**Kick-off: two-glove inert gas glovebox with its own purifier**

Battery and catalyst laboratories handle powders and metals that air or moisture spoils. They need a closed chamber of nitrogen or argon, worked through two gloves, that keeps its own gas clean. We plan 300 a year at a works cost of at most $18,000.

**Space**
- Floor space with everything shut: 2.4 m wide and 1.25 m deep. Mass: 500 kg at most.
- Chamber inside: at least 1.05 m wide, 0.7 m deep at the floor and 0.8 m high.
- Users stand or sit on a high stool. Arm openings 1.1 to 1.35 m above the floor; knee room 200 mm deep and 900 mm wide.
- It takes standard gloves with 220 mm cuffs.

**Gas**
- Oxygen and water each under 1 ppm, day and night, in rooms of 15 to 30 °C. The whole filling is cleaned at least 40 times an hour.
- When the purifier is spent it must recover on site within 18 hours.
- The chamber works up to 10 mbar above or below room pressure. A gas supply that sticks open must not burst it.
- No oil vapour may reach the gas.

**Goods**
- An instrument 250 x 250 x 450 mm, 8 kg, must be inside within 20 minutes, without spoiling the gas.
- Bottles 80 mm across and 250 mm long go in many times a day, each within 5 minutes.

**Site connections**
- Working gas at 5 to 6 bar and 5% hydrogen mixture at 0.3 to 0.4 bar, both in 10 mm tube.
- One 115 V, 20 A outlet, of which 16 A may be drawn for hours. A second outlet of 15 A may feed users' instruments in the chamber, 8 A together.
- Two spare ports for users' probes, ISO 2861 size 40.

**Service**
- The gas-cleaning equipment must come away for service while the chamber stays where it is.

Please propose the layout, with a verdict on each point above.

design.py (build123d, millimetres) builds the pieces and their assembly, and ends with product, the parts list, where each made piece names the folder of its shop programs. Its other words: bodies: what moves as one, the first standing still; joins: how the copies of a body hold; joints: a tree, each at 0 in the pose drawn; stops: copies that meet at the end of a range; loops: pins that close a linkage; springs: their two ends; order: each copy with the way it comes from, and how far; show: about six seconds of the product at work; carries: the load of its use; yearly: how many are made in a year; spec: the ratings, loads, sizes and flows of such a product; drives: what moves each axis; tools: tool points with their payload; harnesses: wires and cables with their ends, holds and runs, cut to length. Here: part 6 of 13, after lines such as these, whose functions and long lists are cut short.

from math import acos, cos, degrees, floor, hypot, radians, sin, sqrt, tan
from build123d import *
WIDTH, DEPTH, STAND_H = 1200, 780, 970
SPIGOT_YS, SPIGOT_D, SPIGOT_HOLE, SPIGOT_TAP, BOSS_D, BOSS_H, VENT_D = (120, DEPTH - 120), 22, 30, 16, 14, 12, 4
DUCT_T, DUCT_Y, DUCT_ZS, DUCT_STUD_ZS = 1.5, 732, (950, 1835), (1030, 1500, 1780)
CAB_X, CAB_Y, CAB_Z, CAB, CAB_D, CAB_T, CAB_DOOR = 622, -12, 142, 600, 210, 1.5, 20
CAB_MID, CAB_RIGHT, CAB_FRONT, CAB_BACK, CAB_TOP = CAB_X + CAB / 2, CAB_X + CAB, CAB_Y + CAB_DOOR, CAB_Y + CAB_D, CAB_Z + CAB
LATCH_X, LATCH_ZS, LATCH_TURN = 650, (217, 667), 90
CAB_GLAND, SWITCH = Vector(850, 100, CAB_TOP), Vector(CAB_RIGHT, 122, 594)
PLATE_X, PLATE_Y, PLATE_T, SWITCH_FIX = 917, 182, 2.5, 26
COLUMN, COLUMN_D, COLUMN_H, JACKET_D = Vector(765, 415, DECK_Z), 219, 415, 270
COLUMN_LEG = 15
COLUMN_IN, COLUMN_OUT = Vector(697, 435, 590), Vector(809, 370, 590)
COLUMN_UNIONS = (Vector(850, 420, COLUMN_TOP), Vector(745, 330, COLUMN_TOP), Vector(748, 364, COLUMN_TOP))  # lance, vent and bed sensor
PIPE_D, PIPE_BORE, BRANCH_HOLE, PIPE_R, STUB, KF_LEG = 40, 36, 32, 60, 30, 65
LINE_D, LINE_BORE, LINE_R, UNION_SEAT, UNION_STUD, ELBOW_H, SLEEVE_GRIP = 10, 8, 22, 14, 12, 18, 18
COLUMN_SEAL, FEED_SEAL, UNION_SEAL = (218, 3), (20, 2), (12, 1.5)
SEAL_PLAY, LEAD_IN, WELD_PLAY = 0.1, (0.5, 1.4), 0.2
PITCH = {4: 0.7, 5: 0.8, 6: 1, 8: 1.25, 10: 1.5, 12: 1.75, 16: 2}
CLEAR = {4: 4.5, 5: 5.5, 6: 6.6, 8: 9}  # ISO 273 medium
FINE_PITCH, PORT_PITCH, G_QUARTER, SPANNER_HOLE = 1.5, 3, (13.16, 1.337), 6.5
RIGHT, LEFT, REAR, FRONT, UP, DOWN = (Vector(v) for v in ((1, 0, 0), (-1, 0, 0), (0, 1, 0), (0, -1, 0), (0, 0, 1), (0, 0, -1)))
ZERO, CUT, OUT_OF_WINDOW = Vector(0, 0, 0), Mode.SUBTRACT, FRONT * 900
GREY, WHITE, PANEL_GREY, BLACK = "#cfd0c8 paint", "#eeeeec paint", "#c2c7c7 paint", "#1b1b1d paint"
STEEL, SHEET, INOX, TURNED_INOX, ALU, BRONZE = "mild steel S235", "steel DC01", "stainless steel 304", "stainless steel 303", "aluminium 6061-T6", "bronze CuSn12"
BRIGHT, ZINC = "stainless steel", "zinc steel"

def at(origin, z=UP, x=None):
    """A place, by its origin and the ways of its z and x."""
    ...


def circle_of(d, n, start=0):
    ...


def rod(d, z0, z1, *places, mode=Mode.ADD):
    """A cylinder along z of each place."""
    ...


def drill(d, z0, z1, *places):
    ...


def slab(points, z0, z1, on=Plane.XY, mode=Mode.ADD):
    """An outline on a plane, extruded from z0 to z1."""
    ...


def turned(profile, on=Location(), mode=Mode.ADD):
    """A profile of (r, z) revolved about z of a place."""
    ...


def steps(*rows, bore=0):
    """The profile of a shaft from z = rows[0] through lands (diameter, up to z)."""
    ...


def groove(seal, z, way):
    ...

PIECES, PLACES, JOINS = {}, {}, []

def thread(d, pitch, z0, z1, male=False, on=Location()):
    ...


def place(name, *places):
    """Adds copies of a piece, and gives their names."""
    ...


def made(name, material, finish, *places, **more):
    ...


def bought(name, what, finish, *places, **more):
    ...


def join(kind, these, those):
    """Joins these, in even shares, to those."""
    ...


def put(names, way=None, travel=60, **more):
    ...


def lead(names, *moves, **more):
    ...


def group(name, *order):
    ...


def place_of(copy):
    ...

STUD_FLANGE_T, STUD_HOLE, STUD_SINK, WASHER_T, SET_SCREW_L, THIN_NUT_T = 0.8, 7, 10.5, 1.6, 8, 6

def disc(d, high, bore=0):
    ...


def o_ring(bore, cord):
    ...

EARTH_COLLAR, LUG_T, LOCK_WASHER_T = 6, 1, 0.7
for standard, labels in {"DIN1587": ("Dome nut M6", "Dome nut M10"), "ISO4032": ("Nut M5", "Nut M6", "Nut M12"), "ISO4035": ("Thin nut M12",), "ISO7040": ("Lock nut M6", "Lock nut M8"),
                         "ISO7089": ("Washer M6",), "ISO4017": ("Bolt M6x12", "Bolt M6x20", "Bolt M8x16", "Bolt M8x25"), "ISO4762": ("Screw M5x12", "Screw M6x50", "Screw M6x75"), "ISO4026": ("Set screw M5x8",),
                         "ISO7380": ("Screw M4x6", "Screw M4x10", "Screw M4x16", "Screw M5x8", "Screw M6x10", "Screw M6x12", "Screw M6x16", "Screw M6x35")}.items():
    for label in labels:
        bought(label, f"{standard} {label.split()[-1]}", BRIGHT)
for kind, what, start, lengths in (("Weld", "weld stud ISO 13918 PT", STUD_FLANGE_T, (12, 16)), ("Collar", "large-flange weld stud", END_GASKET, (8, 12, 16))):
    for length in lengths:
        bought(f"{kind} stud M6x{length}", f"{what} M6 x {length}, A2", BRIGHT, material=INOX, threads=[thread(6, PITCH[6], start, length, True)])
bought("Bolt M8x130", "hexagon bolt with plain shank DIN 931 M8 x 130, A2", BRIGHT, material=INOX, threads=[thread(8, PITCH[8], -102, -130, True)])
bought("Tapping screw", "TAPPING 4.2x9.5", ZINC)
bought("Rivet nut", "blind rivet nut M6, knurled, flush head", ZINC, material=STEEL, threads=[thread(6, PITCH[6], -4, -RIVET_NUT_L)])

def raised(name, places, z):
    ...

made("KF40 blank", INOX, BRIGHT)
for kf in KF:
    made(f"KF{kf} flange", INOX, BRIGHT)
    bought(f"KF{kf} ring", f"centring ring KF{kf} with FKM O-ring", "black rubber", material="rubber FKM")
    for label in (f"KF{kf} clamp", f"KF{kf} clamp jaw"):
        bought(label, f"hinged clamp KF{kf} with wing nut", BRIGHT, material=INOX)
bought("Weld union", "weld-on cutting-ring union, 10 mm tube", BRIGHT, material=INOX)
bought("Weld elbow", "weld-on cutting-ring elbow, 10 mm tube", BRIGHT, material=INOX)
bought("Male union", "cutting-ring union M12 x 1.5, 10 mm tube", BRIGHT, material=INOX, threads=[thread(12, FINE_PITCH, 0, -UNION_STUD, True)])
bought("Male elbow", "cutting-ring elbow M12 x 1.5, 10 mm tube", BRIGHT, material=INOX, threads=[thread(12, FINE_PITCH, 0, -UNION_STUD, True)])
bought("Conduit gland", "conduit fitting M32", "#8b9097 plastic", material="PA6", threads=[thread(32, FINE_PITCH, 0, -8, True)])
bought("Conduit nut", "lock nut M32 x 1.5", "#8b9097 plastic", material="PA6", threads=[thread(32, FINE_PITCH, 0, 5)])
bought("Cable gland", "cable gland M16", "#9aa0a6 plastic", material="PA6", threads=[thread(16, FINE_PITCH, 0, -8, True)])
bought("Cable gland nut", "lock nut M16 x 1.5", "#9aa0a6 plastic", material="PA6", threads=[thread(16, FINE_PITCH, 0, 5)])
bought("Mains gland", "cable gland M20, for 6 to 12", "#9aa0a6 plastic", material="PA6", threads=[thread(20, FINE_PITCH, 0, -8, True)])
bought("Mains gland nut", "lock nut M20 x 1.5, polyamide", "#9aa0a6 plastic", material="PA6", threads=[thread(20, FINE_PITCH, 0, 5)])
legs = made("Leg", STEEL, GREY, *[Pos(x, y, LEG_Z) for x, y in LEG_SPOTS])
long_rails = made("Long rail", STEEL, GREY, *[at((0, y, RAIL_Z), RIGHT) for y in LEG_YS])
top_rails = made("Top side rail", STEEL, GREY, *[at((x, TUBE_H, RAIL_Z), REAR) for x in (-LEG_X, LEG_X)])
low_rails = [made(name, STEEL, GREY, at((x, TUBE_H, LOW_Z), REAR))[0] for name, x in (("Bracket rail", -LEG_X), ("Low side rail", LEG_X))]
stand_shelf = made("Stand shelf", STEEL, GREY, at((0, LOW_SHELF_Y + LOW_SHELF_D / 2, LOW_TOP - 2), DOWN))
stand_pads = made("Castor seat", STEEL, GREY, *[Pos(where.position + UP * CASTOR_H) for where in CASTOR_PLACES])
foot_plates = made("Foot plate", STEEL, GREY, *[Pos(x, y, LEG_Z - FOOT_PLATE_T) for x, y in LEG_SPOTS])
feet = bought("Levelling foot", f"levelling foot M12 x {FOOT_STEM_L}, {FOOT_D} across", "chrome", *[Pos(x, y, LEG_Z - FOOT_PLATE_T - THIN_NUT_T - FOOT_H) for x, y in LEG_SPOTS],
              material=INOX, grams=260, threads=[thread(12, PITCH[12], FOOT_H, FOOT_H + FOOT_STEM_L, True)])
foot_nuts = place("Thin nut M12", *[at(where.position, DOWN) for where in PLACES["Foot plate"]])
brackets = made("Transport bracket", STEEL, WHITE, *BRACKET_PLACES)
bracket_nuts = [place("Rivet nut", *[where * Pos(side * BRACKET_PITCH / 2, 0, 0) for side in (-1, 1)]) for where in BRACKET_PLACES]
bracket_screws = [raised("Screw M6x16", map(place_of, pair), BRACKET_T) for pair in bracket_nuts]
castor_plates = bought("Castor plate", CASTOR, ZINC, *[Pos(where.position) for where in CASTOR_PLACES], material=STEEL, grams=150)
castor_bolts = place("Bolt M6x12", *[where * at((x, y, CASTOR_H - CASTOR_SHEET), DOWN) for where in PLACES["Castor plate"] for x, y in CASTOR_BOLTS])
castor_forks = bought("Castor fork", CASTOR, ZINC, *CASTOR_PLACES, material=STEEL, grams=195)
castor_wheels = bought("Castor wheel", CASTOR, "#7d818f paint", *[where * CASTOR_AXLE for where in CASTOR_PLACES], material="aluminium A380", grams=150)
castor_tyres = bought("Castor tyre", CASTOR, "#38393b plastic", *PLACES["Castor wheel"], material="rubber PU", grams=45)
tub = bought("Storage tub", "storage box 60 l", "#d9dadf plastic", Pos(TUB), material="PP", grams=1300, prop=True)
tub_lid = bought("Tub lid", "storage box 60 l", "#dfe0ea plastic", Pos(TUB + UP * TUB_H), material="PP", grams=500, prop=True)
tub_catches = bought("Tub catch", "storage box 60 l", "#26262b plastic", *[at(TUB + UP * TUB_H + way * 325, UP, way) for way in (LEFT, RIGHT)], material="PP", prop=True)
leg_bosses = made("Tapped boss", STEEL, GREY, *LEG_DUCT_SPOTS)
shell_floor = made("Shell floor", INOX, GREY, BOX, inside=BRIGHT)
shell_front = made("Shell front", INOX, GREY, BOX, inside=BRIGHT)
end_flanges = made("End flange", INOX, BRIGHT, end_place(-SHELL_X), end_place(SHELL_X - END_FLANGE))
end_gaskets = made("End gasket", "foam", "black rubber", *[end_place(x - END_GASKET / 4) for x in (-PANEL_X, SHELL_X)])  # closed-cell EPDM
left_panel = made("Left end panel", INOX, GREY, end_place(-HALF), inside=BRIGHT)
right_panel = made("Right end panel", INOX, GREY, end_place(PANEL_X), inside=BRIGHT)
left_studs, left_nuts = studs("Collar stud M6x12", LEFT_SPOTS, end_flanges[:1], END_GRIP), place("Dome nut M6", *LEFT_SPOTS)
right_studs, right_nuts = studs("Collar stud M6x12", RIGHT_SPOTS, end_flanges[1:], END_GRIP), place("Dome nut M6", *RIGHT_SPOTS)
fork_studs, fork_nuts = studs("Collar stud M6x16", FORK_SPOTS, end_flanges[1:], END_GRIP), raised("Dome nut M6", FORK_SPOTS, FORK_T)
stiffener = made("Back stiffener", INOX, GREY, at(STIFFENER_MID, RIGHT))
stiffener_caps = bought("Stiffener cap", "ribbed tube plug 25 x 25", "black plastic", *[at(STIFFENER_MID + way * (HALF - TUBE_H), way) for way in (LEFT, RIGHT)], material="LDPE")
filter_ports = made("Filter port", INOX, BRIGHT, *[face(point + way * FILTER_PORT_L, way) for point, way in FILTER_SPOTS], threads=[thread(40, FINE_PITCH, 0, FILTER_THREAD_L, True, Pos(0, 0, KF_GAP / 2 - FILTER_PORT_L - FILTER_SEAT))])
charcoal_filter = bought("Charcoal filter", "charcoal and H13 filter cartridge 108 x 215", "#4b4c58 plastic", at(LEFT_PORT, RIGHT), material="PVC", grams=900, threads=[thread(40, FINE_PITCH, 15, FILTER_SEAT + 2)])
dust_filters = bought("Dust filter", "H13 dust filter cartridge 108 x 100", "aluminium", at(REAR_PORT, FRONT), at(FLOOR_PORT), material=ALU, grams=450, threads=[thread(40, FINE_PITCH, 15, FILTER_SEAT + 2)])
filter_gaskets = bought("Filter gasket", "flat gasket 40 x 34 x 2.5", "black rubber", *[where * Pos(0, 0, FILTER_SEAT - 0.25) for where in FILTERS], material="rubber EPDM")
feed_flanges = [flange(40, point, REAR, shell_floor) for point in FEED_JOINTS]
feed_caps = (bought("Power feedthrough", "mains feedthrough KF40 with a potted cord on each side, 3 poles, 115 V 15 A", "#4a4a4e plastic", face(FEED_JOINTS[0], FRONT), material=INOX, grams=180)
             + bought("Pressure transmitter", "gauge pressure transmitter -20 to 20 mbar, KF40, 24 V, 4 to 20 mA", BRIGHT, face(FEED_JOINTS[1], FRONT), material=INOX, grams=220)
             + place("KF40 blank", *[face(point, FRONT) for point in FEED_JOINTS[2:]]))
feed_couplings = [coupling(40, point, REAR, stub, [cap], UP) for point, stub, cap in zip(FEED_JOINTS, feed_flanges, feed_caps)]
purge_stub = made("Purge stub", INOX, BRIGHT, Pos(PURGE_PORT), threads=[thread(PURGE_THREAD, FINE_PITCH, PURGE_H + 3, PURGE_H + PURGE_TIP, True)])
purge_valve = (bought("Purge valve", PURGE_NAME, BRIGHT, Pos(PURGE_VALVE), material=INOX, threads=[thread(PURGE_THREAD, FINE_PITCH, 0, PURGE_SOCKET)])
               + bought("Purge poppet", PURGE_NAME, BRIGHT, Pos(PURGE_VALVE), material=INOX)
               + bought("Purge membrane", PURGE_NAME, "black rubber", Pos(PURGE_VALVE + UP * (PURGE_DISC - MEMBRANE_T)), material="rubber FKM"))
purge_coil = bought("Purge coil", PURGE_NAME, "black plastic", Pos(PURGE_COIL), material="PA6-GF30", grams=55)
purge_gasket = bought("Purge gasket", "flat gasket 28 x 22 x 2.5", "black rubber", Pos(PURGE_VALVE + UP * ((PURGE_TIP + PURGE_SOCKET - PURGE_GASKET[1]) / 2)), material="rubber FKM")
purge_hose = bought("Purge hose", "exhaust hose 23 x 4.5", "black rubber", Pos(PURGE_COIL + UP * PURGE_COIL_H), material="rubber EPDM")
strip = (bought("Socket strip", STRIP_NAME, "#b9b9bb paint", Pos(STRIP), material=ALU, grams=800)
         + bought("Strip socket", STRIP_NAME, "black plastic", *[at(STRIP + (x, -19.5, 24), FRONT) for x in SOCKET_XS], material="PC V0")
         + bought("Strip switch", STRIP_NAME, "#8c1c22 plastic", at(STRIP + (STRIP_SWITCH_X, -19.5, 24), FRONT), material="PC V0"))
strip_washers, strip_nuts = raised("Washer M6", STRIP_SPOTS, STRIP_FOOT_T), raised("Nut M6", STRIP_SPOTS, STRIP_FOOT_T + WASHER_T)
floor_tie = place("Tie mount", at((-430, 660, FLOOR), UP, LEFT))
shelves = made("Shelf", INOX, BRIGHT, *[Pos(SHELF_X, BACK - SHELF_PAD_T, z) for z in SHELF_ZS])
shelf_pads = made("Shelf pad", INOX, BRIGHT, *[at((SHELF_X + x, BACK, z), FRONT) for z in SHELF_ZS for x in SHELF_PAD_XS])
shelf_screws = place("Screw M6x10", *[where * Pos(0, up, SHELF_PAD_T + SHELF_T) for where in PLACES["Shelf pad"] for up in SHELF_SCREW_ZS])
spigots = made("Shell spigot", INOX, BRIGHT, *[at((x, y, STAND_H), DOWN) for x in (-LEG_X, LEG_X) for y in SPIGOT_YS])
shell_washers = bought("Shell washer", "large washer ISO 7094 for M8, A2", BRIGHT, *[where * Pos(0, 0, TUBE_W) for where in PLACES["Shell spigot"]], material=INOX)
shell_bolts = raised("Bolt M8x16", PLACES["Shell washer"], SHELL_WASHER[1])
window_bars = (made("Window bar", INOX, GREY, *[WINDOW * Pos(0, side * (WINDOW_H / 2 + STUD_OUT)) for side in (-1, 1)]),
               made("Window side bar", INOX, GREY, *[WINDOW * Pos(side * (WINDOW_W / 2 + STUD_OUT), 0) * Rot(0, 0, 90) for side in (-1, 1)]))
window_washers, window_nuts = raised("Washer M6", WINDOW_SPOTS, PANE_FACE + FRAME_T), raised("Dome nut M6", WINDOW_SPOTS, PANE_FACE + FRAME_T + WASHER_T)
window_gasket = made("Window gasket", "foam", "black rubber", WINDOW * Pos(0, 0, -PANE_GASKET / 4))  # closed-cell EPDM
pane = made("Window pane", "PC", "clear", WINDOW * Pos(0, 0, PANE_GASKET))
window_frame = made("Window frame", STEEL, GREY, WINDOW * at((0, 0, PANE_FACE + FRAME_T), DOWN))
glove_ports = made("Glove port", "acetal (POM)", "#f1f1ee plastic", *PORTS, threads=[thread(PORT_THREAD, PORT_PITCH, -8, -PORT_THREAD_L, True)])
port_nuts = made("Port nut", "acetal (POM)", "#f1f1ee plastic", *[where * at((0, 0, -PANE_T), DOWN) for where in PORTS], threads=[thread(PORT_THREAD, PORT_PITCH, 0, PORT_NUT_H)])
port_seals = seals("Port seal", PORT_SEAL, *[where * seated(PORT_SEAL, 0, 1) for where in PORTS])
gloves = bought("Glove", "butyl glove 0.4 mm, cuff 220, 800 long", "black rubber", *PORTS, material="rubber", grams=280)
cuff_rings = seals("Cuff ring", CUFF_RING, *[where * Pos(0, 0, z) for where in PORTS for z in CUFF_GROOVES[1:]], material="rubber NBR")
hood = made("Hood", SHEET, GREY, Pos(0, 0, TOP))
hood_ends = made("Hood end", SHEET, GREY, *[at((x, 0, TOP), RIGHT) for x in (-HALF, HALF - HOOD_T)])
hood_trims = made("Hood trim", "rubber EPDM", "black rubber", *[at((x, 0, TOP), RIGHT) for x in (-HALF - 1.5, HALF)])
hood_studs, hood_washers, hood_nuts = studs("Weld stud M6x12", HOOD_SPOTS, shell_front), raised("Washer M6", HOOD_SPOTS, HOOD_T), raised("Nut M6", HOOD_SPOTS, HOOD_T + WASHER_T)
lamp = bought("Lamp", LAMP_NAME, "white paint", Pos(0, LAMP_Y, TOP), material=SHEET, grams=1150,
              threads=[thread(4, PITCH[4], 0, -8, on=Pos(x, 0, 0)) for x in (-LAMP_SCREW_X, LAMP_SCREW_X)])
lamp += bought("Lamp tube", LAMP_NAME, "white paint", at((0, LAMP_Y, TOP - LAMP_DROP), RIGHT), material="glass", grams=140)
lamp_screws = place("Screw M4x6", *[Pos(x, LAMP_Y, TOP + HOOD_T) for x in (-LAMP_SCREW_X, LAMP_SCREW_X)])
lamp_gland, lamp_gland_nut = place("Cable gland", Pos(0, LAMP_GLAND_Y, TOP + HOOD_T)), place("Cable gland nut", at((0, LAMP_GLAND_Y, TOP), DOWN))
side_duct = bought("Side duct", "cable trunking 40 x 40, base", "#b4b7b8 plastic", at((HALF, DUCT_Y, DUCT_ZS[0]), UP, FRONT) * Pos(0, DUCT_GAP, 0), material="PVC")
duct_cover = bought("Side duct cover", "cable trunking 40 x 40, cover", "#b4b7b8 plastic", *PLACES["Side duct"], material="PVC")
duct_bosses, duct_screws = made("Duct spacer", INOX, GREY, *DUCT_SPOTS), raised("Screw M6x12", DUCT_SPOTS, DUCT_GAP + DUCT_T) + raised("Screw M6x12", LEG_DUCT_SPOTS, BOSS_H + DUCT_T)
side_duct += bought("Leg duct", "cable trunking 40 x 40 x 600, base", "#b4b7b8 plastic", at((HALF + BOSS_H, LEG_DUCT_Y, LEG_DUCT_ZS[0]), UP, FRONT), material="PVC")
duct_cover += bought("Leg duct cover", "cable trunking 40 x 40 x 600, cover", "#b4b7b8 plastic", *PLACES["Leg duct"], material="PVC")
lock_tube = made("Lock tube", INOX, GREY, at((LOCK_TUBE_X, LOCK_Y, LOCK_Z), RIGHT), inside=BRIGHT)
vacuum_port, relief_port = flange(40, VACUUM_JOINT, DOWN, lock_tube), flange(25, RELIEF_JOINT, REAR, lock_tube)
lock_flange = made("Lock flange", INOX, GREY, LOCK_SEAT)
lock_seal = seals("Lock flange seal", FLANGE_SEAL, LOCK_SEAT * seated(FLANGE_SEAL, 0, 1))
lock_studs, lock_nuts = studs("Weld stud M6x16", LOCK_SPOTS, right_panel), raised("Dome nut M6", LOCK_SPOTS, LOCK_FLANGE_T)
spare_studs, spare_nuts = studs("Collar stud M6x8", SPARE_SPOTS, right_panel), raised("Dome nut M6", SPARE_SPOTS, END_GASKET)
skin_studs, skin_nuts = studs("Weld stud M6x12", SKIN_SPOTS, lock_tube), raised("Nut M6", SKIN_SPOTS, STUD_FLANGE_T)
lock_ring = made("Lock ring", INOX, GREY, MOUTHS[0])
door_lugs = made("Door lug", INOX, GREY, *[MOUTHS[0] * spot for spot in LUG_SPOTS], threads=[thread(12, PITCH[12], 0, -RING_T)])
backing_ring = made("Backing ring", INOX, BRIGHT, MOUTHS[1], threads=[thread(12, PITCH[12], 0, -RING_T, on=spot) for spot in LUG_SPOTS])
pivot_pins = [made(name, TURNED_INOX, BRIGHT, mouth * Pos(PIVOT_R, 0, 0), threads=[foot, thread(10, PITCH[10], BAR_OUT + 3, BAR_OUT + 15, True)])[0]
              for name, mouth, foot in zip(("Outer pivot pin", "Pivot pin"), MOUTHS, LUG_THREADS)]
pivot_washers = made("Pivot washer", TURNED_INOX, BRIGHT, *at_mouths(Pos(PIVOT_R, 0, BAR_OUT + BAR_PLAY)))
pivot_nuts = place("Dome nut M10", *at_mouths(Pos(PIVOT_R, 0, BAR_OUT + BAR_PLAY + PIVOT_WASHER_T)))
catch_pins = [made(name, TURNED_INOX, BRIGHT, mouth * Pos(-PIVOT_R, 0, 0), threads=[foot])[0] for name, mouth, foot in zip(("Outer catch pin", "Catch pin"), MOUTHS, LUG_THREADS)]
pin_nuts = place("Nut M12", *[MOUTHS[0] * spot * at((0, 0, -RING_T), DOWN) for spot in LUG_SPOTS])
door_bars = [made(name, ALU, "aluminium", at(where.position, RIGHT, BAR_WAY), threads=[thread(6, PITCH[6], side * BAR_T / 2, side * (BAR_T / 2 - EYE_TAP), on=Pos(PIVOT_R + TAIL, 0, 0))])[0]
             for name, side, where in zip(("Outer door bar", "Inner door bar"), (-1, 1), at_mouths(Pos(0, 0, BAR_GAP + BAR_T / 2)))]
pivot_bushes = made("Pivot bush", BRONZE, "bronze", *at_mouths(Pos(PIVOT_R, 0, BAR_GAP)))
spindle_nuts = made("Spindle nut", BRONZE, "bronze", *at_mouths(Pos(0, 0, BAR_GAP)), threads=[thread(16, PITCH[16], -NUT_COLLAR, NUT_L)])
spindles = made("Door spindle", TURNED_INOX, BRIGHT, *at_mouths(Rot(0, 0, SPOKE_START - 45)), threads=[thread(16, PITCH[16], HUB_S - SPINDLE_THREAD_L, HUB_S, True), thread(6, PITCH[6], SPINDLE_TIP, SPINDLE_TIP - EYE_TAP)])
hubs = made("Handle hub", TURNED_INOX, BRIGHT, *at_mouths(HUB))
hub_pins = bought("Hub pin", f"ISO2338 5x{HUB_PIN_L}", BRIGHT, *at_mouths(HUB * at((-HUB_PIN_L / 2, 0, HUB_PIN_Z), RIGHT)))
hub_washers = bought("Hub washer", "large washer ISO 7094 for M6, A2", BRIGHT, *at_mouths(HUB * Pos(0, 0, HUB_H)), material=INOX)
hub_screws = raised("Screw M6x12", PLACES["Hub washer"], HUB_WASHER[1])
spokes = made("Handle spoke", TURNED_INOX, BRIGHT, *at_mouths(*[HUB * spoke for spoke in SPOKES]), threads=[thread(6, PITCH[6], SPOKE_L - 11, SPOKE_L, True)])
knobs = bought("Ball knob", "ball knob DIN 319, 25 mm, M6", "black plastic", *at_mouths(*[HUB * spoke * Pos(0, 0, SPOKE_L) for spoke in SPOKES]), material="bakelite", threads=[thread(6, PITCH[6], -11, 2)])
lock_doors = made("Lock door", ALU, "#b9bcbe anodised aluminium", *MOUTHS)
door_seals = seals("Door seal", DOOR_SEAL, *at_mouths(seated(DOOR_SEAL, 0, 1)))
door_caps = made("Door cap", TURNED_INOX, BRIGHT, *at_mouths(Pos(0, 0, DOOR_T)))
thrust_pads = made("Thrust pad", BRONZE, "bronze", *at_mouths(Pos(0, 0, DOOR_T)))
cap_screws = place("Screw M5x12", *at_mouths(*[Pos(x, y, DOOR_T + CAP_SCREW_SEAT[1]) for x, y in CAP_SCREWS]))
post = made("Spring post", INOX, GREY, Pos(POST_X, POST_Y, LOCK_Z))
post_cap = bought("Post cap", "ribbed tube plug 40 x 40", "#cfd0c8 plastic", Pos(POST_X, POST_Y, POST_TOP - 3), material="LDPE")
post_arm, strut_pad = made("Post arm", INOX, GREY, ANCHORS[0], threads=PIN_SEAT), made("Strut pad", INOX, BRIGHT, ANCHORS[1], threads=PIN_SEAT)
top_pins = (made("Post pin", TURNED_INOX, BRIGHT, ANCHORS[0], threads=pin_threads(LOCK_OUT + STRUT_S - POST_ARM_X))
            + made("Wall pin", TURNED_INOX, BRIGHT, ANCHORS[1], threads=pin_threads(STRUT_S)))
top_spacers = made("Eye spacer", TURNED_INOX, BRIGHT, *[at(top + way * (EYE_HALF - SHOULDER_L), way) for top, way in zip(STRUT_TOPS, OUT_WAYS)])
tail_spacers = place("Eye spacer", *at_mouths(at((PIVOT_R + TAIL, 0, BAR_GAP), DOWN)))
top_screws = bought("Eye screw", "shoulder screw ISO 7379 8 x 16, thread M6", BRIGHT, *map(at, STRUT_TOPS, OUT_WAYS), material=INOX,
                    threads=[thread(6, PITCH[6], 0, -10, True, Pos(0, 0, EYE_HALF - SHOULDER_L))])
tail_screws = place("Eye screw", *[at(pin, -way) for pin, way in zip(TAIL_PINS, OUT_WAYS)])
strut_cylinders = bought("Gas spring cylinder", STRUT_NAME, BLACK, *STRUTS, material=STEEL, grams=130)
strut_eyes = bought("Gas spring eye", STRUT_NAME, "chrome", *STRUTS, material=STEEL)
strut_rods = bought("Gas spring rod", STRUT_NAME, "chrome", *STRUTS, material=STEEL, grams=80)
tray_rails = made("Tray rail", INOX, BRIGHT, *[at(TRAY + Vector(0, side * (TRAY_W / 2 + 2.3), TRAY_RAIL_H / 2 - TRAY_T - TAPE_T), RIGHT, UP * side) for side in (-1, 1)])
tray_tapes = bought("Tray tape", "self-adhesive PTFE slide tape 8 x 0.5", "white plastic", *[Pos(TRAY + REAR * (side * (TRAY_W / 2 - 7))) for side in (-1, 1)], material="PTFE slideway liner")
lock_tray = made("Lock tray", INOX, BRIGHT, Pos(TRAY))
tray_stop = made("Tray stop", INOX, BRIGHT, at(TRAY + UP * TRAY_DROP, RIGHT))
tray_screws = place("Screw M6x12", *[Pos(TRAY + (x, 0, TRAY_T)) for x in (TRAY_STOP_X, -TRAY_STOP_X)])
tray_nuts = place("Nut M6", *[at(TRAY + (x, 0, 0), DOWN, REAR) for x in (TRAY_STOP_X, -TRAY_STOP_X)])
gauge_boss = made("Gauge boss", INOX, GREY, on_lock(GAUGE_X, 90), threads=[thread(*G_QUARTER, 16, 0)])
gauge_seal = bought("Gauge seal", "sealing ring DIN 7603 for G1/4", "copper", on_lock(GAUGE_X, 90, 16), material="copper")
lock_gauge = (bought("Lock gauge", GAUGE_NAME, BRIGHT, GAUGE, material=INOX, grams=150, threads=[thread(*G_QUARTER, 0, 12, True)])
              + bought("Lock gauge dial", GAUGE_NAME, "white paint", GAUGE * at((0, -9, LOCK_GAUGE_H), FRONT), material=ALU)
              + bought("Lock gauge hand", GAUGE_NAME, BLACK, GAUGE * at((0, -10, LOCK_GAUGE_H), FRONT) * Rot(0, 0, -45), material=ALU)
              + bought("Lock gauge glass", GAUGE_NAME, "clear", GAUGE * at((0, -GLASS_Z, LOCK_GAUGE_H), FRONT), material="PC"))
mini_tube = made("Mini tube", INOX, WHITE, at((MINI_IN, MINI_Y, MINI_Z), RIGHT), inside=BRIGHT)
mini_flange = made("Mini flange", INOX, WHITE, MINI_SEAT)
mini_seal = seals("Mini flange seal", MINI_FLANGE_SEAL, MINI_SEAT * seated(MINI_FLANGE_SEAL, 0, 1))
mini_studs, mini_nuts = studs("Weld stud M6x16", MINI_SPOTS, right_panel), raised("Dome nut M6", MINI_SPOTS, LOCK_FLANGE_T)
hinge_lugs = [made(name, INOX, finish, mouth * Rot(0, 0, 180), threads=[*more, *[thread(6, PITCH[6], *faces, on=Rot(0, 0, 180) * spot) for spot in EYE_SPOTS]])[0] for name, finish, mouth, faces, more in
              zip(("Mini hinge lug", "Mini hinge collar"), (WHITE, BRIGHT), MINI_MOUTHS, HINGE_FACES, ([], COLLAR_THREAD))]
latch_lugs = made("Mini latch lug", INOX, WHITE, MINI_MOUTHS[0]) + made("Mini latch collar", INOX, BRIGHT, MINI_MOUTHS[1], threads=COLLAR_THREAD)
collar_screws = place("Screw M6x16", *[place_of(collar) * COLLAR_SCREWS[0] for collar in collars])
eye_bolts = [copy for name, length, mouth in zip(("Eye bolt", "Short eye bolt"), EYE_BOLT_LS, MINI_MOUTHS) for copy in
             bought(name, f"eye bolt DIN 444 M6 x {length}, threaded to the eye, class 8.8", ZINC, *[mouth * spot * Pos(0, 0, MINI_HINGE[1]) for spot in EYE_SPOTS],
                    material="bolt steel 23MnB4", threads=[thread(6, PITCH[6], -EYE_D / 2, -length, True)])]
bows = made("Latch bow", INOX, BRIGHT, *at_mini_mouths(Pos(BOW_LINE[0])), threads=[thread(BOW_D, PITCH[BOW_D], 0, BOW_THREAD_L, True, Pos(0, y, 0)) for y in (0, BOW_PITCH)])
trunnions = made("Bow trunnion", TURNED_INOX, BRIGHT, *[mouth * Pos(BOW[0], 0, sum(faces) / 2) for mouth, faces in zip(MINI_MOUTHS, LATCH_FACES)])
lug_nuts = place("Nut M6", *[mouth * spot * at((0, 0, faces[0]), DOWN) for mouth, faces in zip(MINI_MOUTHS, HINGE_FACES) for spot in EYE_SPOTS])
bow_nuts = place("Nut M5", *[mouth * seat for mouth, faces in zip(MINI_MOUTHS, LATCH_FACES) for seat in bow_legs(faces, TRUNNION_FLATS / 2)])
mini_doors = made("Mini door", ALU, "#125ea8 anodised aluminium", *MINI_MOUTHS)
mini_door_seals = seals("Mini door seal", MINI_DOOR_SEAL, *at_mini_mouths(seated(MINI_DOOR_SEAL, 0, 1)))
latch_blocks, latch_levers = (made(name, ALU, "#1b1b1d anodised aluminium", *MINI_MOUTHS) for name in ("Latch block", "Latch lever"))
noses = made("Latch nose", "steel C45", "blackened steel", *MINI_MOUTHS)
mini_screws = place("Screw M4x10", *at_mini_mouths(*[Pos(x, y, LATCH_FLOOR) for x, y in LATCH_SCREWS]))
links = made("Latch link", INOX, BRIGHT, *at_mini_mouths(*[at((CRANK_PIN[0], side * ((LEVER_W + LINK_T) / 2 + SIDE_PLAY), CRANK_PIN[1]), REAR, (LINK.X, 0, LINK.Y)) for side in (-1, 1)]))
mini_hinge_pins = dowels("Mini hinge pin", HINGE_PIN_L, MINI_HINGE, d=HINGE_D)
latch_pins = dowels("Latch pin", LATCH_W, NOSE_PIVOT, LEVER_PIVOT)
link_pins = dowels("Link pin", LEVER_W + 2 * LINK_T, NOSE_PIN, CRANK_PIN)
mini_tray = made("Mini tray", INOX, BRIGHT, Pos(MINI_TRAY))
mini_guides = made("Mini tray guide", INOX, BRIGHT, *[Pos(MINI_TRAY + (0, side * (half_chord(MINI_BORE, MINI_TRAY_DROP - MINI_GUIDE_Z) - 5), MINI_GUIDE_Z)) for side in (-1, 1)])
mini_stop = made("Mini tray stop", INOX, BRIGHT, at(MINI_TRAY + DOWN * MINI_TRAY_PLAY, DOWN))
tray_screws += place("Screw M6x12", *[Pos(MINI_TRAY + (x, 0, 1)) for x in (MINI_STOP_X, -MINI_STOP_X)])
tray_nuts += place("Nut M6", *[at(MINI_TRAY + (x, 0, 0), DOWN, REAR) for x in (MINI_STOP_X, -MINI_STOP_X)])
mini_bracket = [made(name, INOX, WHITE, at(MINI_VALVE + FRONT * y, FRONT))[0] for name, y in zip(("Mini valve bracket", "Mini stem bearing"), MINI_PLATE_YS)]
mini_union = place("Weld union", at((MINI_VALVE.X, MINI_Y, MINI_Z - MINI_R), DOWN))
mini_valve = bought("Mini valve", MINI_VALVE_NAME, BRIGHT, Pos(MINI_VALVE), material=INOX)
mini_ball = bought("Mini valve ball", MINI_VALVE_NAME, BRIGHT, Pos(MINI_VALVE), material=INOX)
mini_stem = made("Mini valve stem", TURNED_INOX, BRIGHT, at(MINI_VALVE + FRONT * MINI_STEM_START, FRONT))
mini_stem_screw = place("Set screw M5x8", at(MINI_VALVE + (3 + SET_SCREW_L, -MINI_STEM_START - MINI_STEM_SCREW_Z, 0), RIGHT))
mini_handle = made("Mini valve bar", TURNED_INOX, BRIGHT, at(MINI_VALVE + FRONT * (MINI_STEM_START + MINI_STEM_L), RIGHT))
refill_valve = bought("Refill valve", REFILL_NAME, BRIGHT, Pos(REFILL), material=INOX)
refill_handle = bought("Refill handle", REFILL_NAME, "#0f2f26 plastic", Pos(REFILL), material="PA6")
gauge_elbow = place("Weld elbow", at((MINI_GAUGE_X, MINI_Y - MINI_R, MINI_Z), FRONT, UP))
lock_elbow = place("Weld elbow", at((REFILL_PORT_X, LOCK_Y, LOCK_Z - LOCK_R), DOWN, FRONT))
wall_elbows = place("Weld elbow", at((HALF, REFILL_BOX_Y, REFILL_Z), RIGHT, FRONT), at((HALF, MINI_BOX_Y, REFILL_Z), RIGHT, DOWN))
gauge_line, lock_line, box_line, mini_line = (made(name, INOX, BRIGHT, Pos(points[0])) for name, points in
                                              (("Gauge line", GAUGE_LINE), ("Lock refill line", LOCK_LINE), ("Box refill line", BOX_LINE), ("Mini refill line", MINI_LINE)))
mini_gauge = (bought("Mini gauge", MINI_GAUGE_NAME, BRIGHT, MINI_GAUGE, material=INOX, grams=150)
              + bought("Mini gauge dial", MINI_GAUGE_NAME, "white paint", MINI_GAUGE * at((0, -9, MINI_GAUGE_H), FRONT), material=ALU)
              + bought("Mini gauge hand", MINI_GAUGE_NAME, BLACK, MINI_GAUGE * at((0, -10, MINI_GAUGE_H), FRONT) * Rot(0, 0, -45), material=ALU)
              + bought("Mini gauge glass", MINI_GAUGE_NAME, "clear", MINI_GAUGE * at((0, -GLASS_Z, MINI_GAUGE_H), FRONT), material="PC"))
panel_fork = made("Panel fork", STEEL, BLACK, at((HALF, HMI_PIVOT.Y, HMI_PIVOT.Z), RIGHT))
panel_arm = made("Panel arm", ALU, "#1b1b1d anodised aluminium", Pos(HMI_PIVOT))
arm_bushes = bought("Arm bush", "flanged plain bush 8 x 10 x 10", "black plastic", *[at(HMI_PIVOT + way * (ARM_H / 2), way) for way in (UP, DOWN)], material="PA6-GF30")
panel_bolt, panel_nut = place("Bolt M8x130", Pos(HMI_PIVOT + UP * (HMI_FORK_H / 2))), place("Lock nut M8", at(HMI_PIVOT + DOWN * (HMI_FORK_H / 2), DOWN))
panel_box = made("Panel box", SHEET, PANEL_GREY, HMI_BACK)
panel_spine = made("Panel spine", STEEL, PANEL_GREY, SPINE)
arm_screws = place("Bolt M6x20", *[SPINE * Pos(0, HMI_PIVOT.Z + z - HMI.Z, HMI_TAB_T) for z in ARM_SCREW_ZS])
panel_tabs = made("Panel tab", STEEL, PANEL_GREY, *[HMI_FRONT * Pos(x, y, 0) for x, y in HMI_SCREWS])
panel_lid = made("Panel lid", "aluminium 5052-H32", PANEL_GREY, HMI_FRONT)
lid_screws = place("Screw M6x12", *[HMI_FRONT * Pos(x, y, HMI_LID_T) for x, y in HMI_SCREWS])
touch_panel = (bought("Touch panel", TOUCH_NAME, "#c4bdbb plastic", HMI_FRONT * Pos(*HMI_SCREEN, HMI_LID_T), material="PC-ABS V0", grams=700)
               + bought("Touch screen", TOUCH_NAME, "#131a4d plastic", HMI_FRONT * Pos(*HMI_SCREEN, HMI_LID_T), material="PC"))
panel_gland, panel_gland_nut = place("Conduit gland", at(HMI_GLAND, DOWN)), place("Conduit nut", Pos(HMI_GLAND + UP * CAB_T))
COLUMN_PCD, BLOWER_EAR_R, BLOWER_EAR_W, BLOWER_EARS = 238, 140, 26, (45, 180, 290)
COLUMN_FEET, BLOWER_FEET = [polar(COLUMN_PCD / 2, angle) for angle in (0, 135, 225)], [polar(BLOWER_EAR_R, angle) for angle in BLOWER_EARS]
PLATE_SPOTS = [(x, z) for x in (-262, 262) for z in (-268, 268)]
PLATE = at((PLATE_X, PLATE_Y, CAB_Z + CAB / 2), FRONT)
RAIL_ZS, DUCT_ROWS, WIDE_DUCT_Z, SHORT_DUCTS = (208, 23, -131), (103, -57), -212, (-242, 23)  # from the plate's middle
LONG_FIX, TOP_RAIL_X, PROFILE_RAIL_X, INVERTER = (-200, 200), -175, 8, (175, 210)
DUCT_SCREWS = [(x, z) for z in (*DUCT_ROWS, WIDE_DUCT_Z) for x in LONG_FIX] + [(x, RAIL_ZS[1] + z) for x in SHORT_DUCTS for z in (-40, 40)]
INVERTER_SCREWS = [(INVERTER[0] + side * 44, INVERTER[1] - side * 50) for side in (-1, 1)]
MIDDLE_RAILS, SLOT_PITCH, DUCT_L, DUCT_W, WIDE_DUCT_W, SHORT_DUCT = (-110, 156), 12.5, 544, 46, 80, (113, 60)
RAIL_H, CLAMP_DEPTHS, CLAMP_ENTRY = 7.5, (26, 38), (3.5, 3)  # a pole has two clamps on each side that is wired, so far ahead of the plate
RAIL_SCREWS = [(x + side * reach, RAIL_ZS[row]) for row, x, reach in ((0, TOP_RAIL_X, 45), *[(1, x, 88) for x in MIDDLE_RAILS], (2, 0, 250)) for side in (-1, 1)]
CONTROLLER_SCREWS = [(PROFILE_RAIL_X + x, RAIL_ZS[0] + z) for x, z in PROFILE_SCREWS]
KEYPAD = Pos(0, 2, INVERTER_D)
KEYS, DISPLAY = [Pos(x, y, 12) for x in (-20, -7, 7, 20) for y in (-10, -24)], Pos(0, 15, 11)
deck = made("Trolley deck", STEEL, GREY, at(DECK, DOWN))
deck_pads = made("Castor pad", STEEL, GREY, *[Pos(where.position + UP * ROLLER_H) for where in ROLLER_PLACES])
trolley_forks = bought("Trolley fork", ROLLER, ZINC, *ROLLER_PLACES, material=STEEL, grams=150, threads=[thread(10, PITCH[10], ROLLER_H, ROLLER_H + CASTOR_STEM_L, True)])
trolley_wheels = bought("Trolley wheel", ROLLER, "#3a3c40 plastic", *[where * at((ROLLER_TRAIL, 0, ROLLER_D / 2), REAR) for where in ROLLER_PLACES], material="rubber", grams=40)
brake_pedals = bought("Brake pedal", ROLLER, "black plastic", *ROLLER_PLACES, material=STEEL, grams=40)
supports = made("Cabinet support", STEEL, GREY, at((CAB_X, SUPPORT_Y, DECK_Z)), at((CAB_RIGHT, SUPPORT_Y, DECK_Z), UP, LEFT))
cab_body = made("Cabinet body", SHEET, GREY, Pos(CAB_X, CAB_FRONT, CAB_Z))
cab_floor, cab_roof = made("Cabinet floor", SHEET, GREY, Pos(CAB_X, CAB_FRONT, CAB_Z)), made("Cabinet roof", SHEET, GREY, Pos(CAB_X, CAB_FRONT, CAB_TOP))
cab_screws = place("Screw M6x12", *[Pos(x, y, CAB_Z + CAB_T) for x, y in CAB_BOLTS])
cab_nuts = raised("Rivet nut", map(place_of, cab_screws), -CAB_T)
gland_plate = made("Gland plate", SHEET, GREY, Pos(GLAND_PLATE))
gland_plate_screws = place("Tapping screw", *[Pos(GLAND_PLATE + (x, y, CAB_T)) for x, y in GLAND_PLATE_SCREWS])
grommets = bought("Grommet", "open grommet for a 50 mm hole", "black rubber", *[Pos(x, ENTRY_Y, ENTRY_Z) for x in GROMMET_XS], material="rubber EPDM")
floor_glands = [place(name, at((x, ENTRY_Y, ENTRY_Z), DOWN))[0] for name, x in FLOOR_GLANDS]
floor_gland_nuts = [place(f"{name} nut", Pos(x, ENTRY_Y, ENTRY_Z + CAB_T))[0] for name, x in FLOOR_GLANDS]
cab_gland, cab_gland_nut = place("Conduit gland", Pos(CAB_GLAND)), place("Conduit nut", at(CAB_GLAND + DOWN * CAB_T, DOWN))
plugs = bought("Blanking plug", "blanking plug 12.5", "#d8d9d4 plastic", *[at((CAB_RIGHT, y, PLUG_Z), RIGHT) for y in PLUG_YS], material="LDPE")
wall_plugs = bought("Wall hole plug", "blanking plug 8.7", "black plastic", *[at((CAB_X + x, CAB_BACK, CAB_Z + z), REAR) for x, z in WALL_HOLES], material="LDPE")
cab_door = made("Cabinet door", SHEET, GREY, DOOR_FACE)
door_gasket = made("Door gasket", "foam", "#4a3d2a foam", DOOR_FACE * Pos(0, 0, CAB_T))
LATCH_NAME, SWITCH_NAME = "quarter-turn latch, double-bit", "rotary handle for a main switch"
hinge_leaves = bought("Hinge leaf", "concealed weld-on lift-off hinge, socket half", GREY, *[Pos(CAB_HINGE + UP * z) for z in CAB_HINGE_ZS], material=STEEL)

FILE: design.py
hinge_knuckles = bought("Hinge knuckle", "concealed weld-on lift-off hinge, pin half", GREY, *PLACES["Hinge leaf"], material=STEEL)
LATCHES = [at((LATCH_X, CAB_Y, z), FRONT) for z in LATCH_ZS]
latch_housings = bought("Latch housing", LATCH_NAME, "black plastic", *LATCHES, material="PA6-GF30", threads=[thread(20, FINE_PITCH, 0, -21, True)])
UNLATCHED = [where * Rot(0, 0, LATCH_TURN) for where in LATCHES]  # the door is hung with its cams turned down; a quarter turn locks it
latch_inserts = bought("Latch insert", LATCH_NAME, "blackened steel", *UNLATCHED, material="zinc", threads=[thread(5, PITCH[5], -CAB_DOOR - CAB_T, -12)])
latch_nuts = bought("Latch nut", "lock nut M20 x 1.5", ZINC, *[where * at((0, 0, -CAB_T), DOWN, REAR) for where in LATCHES], material=STEEL, threads=[thread(20, FINE_PITCH, 0, 5)])
latch_cams = bought("Latch cam", "cam for a quarter-turn latch", ZINC, *[where * Pos(0, 0, -CAB_DOOR - CAB_T) for where in UNLATCHED], material=STEEL)
cam_screws = place("Screw M5x8", *[where * at((0, 0, -CAB_DOOR - CAB_T - 3), DOWN) for where in LATCHES])
SWITCH_FACE = at(SWITCH, RIGHT)
main_switch = bought("Main switch", "main switch 3 poles 25 A", "#9fa3a8 plastic", SWITCH_FACE * Pos(0, 0, -CAB_T), material="PA6 V0", grams=180,
                     threads=[thread(4, PITCH[4], 0, -10, on=Pos(side * SWITCH_FIX, side * SWITCH_FIX, 0)) for side in (-1, 1)])
main_switch += bought("Switch shroud", PIECES["Main switch"]["bought"], "#17443c plastic", *PLACES["Main switch"], material="PC V0")
switch_plate = bought("Switch plate", SWITCH_NAME, "black plastic", SWITCH_FACE, material="PA6 V0")
switch_knob = bought("Switch knob", SWITCH_NAME, "black plastic", SWITCH_FACE, material="PA6 V0", grams=30)
switch_screws = place("Screw M4x16", *[SWITCH_FACE * Pos(side * SWITCH_FIX, side * SWITCH_FIX, 8) for side in (-1, 1)])
plate_bosses = place("Tapped boss", *[PLATE * Pos(x, z, -PLATE_T - BOSS_H) for x, z in PLATE_SPOTS])
EARTH_SPOTS = [at((CAB_RIGHT - CAB_T, 150, 330), LEFT), at((CAB_RIGHT - CAB_T, 45, 200), LEFT), at((CAB_RIGHT - 55, CAB_Y + CAB_T, 190), REAR), at((565, DEPTH, 1010), REAR)]
earth_studs = bought("Earth stud", "weld-on earthing stud M6 with contact collar, A2", BRIGHT, *EARTH_SPOTS, material=INOX, threads=[thread(6, PITCH[6], EARTH_COLLAR, 16, True)])
earth_washers = bought("Lock washer", "serrated lock washer DIN 6798 A 6.4, A2", BRIGHT, *[where * Pos(0, 0, EARTH_COLLAR + LUG_T) for where in EARTH_SPOTS], material=INOX)
EARTH_PARTS = (earth_studs, earth_washers, raised("Nut M6", EARTH_SPOTS, EARTH_COLLAR + LUG_T + LOCK_WASHER_T))
mounting_plate = made("Mounting plate", "galvanised steel DX51D", ZINC, PLATE)
plate_screws = place("Screw M6x12", *[PLATE * Pos(x, z, 0) for x, z in PLATE_SPOTS])
top_rail = bought("Top rail", "top-hat rail 35 x 7.5 x 130", ZINC, PLATE * Pos(TOP_RAIL_X, RAIL_ZS[0], 0), material=SHEET)
profile_rail = bought("Profile rail", "controller mounting rail 122 x 232", "aluminium", PLATE * Pos(PROFILE_RAIL_X, RAIL_ZS[0], 0), material=ALU)
middle_rails = bought("Middle rail", "top-hat rail 35 x 7.5 x 200", ZINC, *[PLATE * Pos(x, RAIL_ZS[1], 0) for x in MIDDLE_RAILS], material=SHEET)
terminal_rail = bought("Terminal rail", "top-hat rail 35 x 7.5 x 530", ZINC, PLATE * Pos(0, RAIL_ZS[2], 0), material=SHEET)
DUCT_GREY = "#6d727b plastic"
ducts = [bought(name, f"slotted wiring duct {DUCT_W} x 60 x {DUCT_L}", DUCT_GREY, PLATE * Pos(0, z, 0), material="PVC")[0] for name, z in zip(("Upper duct", "Middle duct"), DUCT_ROWS)]
duct_lids = bought("Wiring duct lid", f"lid for wiring duct {DUCT_W} x 60 x {DUCT_L}", DUCT_GREY, *map(place_of, ducts), material="PVC")
for label, (length, wide), spots in (("Wide duct", (DUCT_L, WIDE_DUCT_W), [Pos(0, WIDE_DUCT_Z, 0)]), ("Short duct", SHORT_DUCT, [Pos(x, RAIL_ZS[1], 0) * Rot(0, 0, 90) for x in SHORT_DUCTS])):
    ducts += bought(label, f"slotted wiring duct {wide} x 60 x {length}", DUCT_GREY, *[PLATE * spot for spot in spots], material="PVC")
    duct_lids += bought(f"{label} lid", f"lid for wiring duct {wide} x 60 x {length}", DUCT_GREY, *PLACES[label], material="PVC")
fixing_screws = place("Screw M4x6", *[PLATE * Pos(x, z, under) for spots, under in ((RAIL_SCREWS, 1), (DUCT_SCREWS, DUCT_T), (INVERTER_SCREWS + CONTROLLER_SCREWS, 2)) for x, z in spots])


def on_rail(row, *xs):
    return [PLATE * Pos(x, RAIL_ZS[row], RAIL_H) for x in xs]


CONTROLLER_NAME = "programmable controller 24 V 14 W with digital and analogue modules"
SUPPLY_NAME, INVERTER_NAME, BREAKER_NAME, PROTECTOR_NAME = "power supply 115 V to 24 V 5 A", "frequency inverter 115 V 370 W", "circuit breaker 1 pole C10", "motor protector 5.5 to 8 A"
power_supply = (bought("Power supply", SUPPLY_NAME, "#3b3e43 plastic", *on_rail(0, -134), material="PC-ABS V0", grams=420)
                + bought("Supply flap", SUPPLY_NAME, "#78c2c8 plastic", *on_rail(0, -147), material="PC-ABS V0"))
controller = bought("Controller", CONTROLLER_NAME, "#3b3e43 plastic", *on_rail(0, -47), material="PC-ABS V0", grams=660)
controller_flaps = bought("Controller flap", CONTROLLER_NAME, "#78c2c8 plastic", *on_rail(0, -47, -7), material="PC-ABS V0")
ON_KEYPAD = PLATE * Pos(*INVERTER, 0) * KEYPAD
inverter = (bought("Inverter", INVERTER_NAME, "#3b3e43 plastic", PLATE * Pos(*INVERTER, 0), material="PC-ABS V0", grams=850)
            + bought("Inverter keypad", INVERTER_NAME, "#5c6066 plastic", ON_KEYPAD, material="PC-ABS V0")
            + bought("Inverter display", INVERTER_NAME, "#46524c plastic", ON_KEYPAD * DISPLAY, material="PC")
            + bought("Start key", INVERTER_NAME, "#1fa055 plastic", ON_KEYPAD * KEYS[0], material="PC")
            + bought("Stop key", INVERTER_NAME, "#d8261e plastic", ON_KEYPAD * KEYS[1], material="PC")
            + bought("Inverter key", INVERTER_NAME, "black plastic", *[ON_KEYPAD * key for key in KEYS[2:]], material="PC"))
breakers = bought("Circuit breaker", BREAKER_NAME, "#e4e4e0 plastic", *on_rail(1, -194, -176, -158), material="PA6 V0", grams=120)
protector = bought("Motor protector", PROTECTOR_NAME, "#e4e4e0 plastic", *on_rail(1, -53), material="PA6 V0", grams=280)
toggles = (bought("Breaker toggle", BREAKER_NAME, "black plastic", *PLACES["Circuit breaker"], material="PA6 V0")
           + bought("Protector rocker", PROTECTOR_NAME, "black plastic", *PLACES["Motor protector"], material="PA6 V0"))
relays = bought("Relay", "relay 24 V, contact 16 A, in its socket", "#2a7fd0 plastic", *on_rail(1, 85, 102, 119), material="PA6 V0", grams=60)
contactor = bought("Contactor", "contactor 9 A, coil 24 V", "#e4e4e0 plastic", *on_rail(1, 214), material="PA6 V0", grams=260)
terminals = bought("Terminal block", "four-wire through terminals 4 mm2, 9 poles, with plug-in bridges", "#9a9c9c plastic", *on_rail(2, -236, -188, -140, -92, 6, 165), material="PA6 V0", grams=80)
neutrals = bought("Neutral block", "four-wire through terminals 4 mm2, blue, 4 poles, bridged", "#2a7fd0 plastic", *on_rail(2, -53, -31, 201), material="PA6 V0", grams=36)
earths = bought("Earth block", "four-wire earth terminals 4 mm2, 5 poles, bonded to the rail", "#7fb53a plastic", *on_rail(2, 227), material="PA6 V0", grams=70)
dividers = bought("Terminal divider", "partition plate for rail terminals", "#e8632c plastic", *on_rail(2, -260, -212, -164, -116, -68, -18, 30, 189, 240.6), material="PA6 V0")
join("weld", deck_pads + supports, deck)
join("crimp", cab_nuts, supports)
join("weld", cab_floor + cab_roof + plate_bosses + earth_studs[:2] + hinge_leaves, cab_body)
join("weld", hinge_knuckles + earth_studs[2:3], cab_door)
join("weld", earth_studs[3:], shell_floor)
join("glue", door_gasket, cab_door)
join("snap", plugs + wall_plugs, cab_body)
join("snap", duct_lids, ducts)
join("snap", power_supply[:1] + controller, top_rail + profile_rail)
join("snap", breakers + protector + relays + contactor, middle_rails)
join("snap", terminals + neutrals + earths + dividers, terminal_rail)
CABINET_ORDER = [
    group("gland plate", put(gland_plate), put(grommets + floor_glands, DOWN), put(floor_gland_nuts, UP, 20)),
    group("cabinet", put(cab_body), put(cab_floor, DOWN), put(cab_roof, UP), put(plate_bosses + hinge_leaves, FRONT, 220), *[lead(names[:2], LEFT * 40, FRONT * 200) for names in EARTH_PARTS],
          lead(["@gland plate"], UP * 100, LEFT * 8, FRONT * 200), lead(gland_plate_screws, UP * 100, FRONT * 200), put(cab_gland, UP, 20), put(cab_gland_nut, DOWN, 20),
          put(plugs, RIGHT), put(wall_plugs, REAR)),
    put(cab_nuts, UP), put(["@cabinet"], UP), *[lead(names, UP * 30, way * 40, FRONT * 220) for names, way in ((cab_screws[:2], RIGHT), (cab_screws[2:], LEFT))]]
ELECTRICS_ORDER = [
    group("electrics", put(mounting_plate), put(top_rail + profile_rail + middle_rails + terminal_rail + ducts + inverter, FRONT), put(fixing_screws, FRONT, 150),
          put(power_supply + controller + controller_flaps + breakers + protector + toggles + relays + contactor + terminals + neutrals + earths, FRONT, 80), put(dividers, FRONT, 80)),
    put(["@electrics"], FRONT, 220), put(plate_screws, FRONT, 200), lead(main_switch, FRONT * 70, LEFT * 28, FRONT * 120), put(switch_plate + switch_knob, RIGHT), put(switch_screws, RIGHT)]

# ---------------------------------------------------------------- purifier column (inside
# It is charged upside down through its whole bore: each layer is struck level, collars and bed screen are laid on, and the base is bolted over it
COLUMN_BORE, COLUMN_END, WELL_D, WELL_BORE, WELL_PLUG_T, SCREEN_T = COLUMN_D - 4, 4, 24, 20, 3, 1.5
COLUMN_FLANGE_D, COLUMN_FLANGE_T, COLUMN_BOLTS = 252, 10, circle_of(COLUMN_PCD, 8, 22.5)
SCREEN_POST_D, PLENUM, SCREEN_POSTS, TIP_GAP, DIP_GAP = 10, 12, circle_of(140, 6, 42), 6, 9  # well, lance and dip tube hang from the lid, and slide in the bed screen
SCREEN_Z, WELL_L = COLUMN_FLANGE_T + PLENUM, COLUMN_H - COLUMN_FLANGE_T - TIP_GAP
SOCKET_D, SOCKET_H, SOCKET_PILOT, HEATER_THREAD, HEATER_HEAD_H, COLUMN_FOOT_D, COLUMN_FOOT_BORE = 30, 10, 8, 22, 20, 13, 7.5
HEATER_NECK_D, HEATER_FLOAT, HEATER_HEX_H = 14, 1, 10
# The welds may draw the tubes' tips 2 aside. The bed screen leaves them more room than that, and the fins' hub and two loose collars cover it.
# No gap is then wider than the screen's slots, and the smallest pellet is 3
TIP_PLAY, SCREEN_PLAY, DIP_COLLAR, LANCE_COLLAR = 3, 1, (52, 2, PIPE_D + 1), (20, 2, 10.5)
SENSOR_D, SENSOR_L, SENSOR_HEAD_H = 6, 220, 24
COLUMN_BASE, SENSOR = COLUMN + UP * COLUMN_LEG, COLUMN_UNIONS[2] + UP * UNION_SEAT
BEDS = (112, 150)  # sieve, catalyst
BED, BED_H = COLUMN_BASE + UP * (SCREEN_Z + SCREEN_T), 2 * BEDS[0] + BEDS[1]
FINS, FIN_T, FIN_R, FIN_ROOT, FIN_START, FIN_PLAY = 6, 3, 95, 18, -78, 4
JACKET_BORE, JACKET_CORD_D, JACKET_CORD_ZS, JACKET_CAP_T = 216, 5, (50, 378), 8


def on_column(point):
    return point.X - COLUMN.X, point.Y - COLUMN.Y


def make_column_shell():
    return disc(COLUMN_D, COLUMN_H - 2 * COLUMN_FLANGE_T - COLUMN_END, COLUMN_BORE)


def make_column_flange():
    """Its bolts lie outside the seal and outside the shell."""
    with BuildPart() as part:
        turned(steps(0, (COLUMN_FLANGE_D, COLUMN_FLANGE_T), bore=COLUMN_BORE))
        drill(6, 0, COLUMN_FLANGE_T, *COLUMN_BOLTS)
        drill(STUD_HOLE, 0, COLUMN_FLANGE_T, *COLUMN_FEET)
    return part.part


def make_column_base():
    with BuildPart() as part:
        rod(COLUMN_FLANGE_D, 0, COLUMN_FLANGE_T)
        groove(COLUMN_SEAL, COLUMN_FLANGE_T, -1)
        drill(CLEAR[6], 0, COLUMN_FLANGE_T, *COLUMN_BOLTS)
        drill(STUD_HOLE, 0, COLUMN_FLANGE_T, *COLUMN_FEET)
    return part.part


def make_column_seal():
    return o_ring(*COLUMN_SEAL)


def make_screen_post():
    return disc(SCREEN_POST_D, PLENUM)


def make_column_foot():
    return disc(COLUMN_FOOT_D, COLUMN_LEG, COLUMN_FOOT_BORE)


def make_column_lid():
    with BuildPart() as part:
        rod(COLUMN_D, 0, COLUMN_END)
        drill(SOCKET_D + WELD_PLAY, 0, COLUMN_END)
        drill(PIPE_D + WELD_PLAY, 0, COLUMN_END, on_column(COLUMN_IN), on_column(COLUMN_OUT))
        drill(LINE_D + WELD_PLAY, 0, COLUMN_END, on_column(COLUMN_UNIONS[0]))
        drill(LINE_BORE, 0, COLUMN_END, *map(on_column, COLUMN_UNIONS[1:]))
    return part.part


def fin_star(high, play=0, mode=Mode.ADD):
    fin = [Vector(r + play, side * (FIN_T / 2 + play)) for r, side in ((FIN_ROOT, -1), (FIN_R, -1), (FIN_R, 1), (FIN_ROOT, 1))]
    slab([tuple(corner.rotate(Axis.Z, FIN_START + 360 * k / FINS))[:2] for k in range(FINS) for corner in fin], 0, high, mode=mode)


def make_heater_fins():
    """Carries the heat of regeneration through the beds, which conduct too little of it themselves."""
    with BuildPart() as part:
        fin_star(BED_H - FIN_PLAY)
        drill(WELL_D + WELD_PLAY, 0, COLUMN_H)
    return part.part


def bed_layer(high, rim, play):
    """A disc with so much play at its rim and round well, dip tube and lance."""
    rod(COLUMN_BORE - 2 * rim, 0, high)
    for d, point in ((WELL_D, COLUMN), (PIPE_D, COLUMN_OUT), (LINE_D, COLUMN_UNIONS[0])):
        drill(d + 2 * play, 0, high, on_column(point))


def screen(rim, play):
    tubes = ((*on_column(COLUMN_OUT), 36), (*on_column(COLUMN_UNIONS[0]), 22), (*on_column(SENSOR), 17))
    slots = [(x, y) for x in range(-84, 85, 28) for y in range(-90, 91, 12) if 30 < hypot(x, y) < 92 and all(hypot(x - a, y - b) > clear for a, b, clear in tubes)]
    with BuildPart() as part:
        bed_layer(SCREEN_T, rim, play)
        with Locations(*slots):
            Box(22, 2, 4, mode=CUT)
    return part.part


def make_bed_screen():
    return screen(SCREEN_PLAY, TIP_PLAY)


def make_dip_tube_collar():
    return disc(*DIP_COLLAR)


def make_lance_collar():
    return disc(*LANCE_COLLAR)


def make_top_screen():
    with BuildPart() as part:
        add(screen(WELD_PLAY, SCREEN_PLAY))
        drill(LINE_BORE, 0, SCREEN_T, on_column(SENSOR))
    return part.part


def charge(high, above):
    """A layer of pellets that begins so far above the bed screen."""
    with BuildPart() as part:
        bed_layer(high, WELD_PLAY, WELD_PLAY / 2)
        for (d, t, _), point in ((DIP_COLLAR, COLUMN_OUT), (LANCE_COLLAR, COLUMN_UNIONS[0])):
            drill(d + WELD_PLAY, -above, t - above, on_column(point))
        fin_star(high, WELD_PLAY, CUT)
        drill(SENSOR_D + WELD_PLAY, -SENSOR_L, 0, SENSOR - BED + DOWN * above)
    return part.part


def make_sieve_bed():
    return charge(BEDS[0], 0)


def make_catalyst_bed():
    return charge(BEDS[1], BEDS[0])


def make_top_sieve_bed():
    return charge(BEDS[0], sum(BEDS))


def make_heater_well():
    return disc(WELL_D, WELL_L, WELL_BORE)
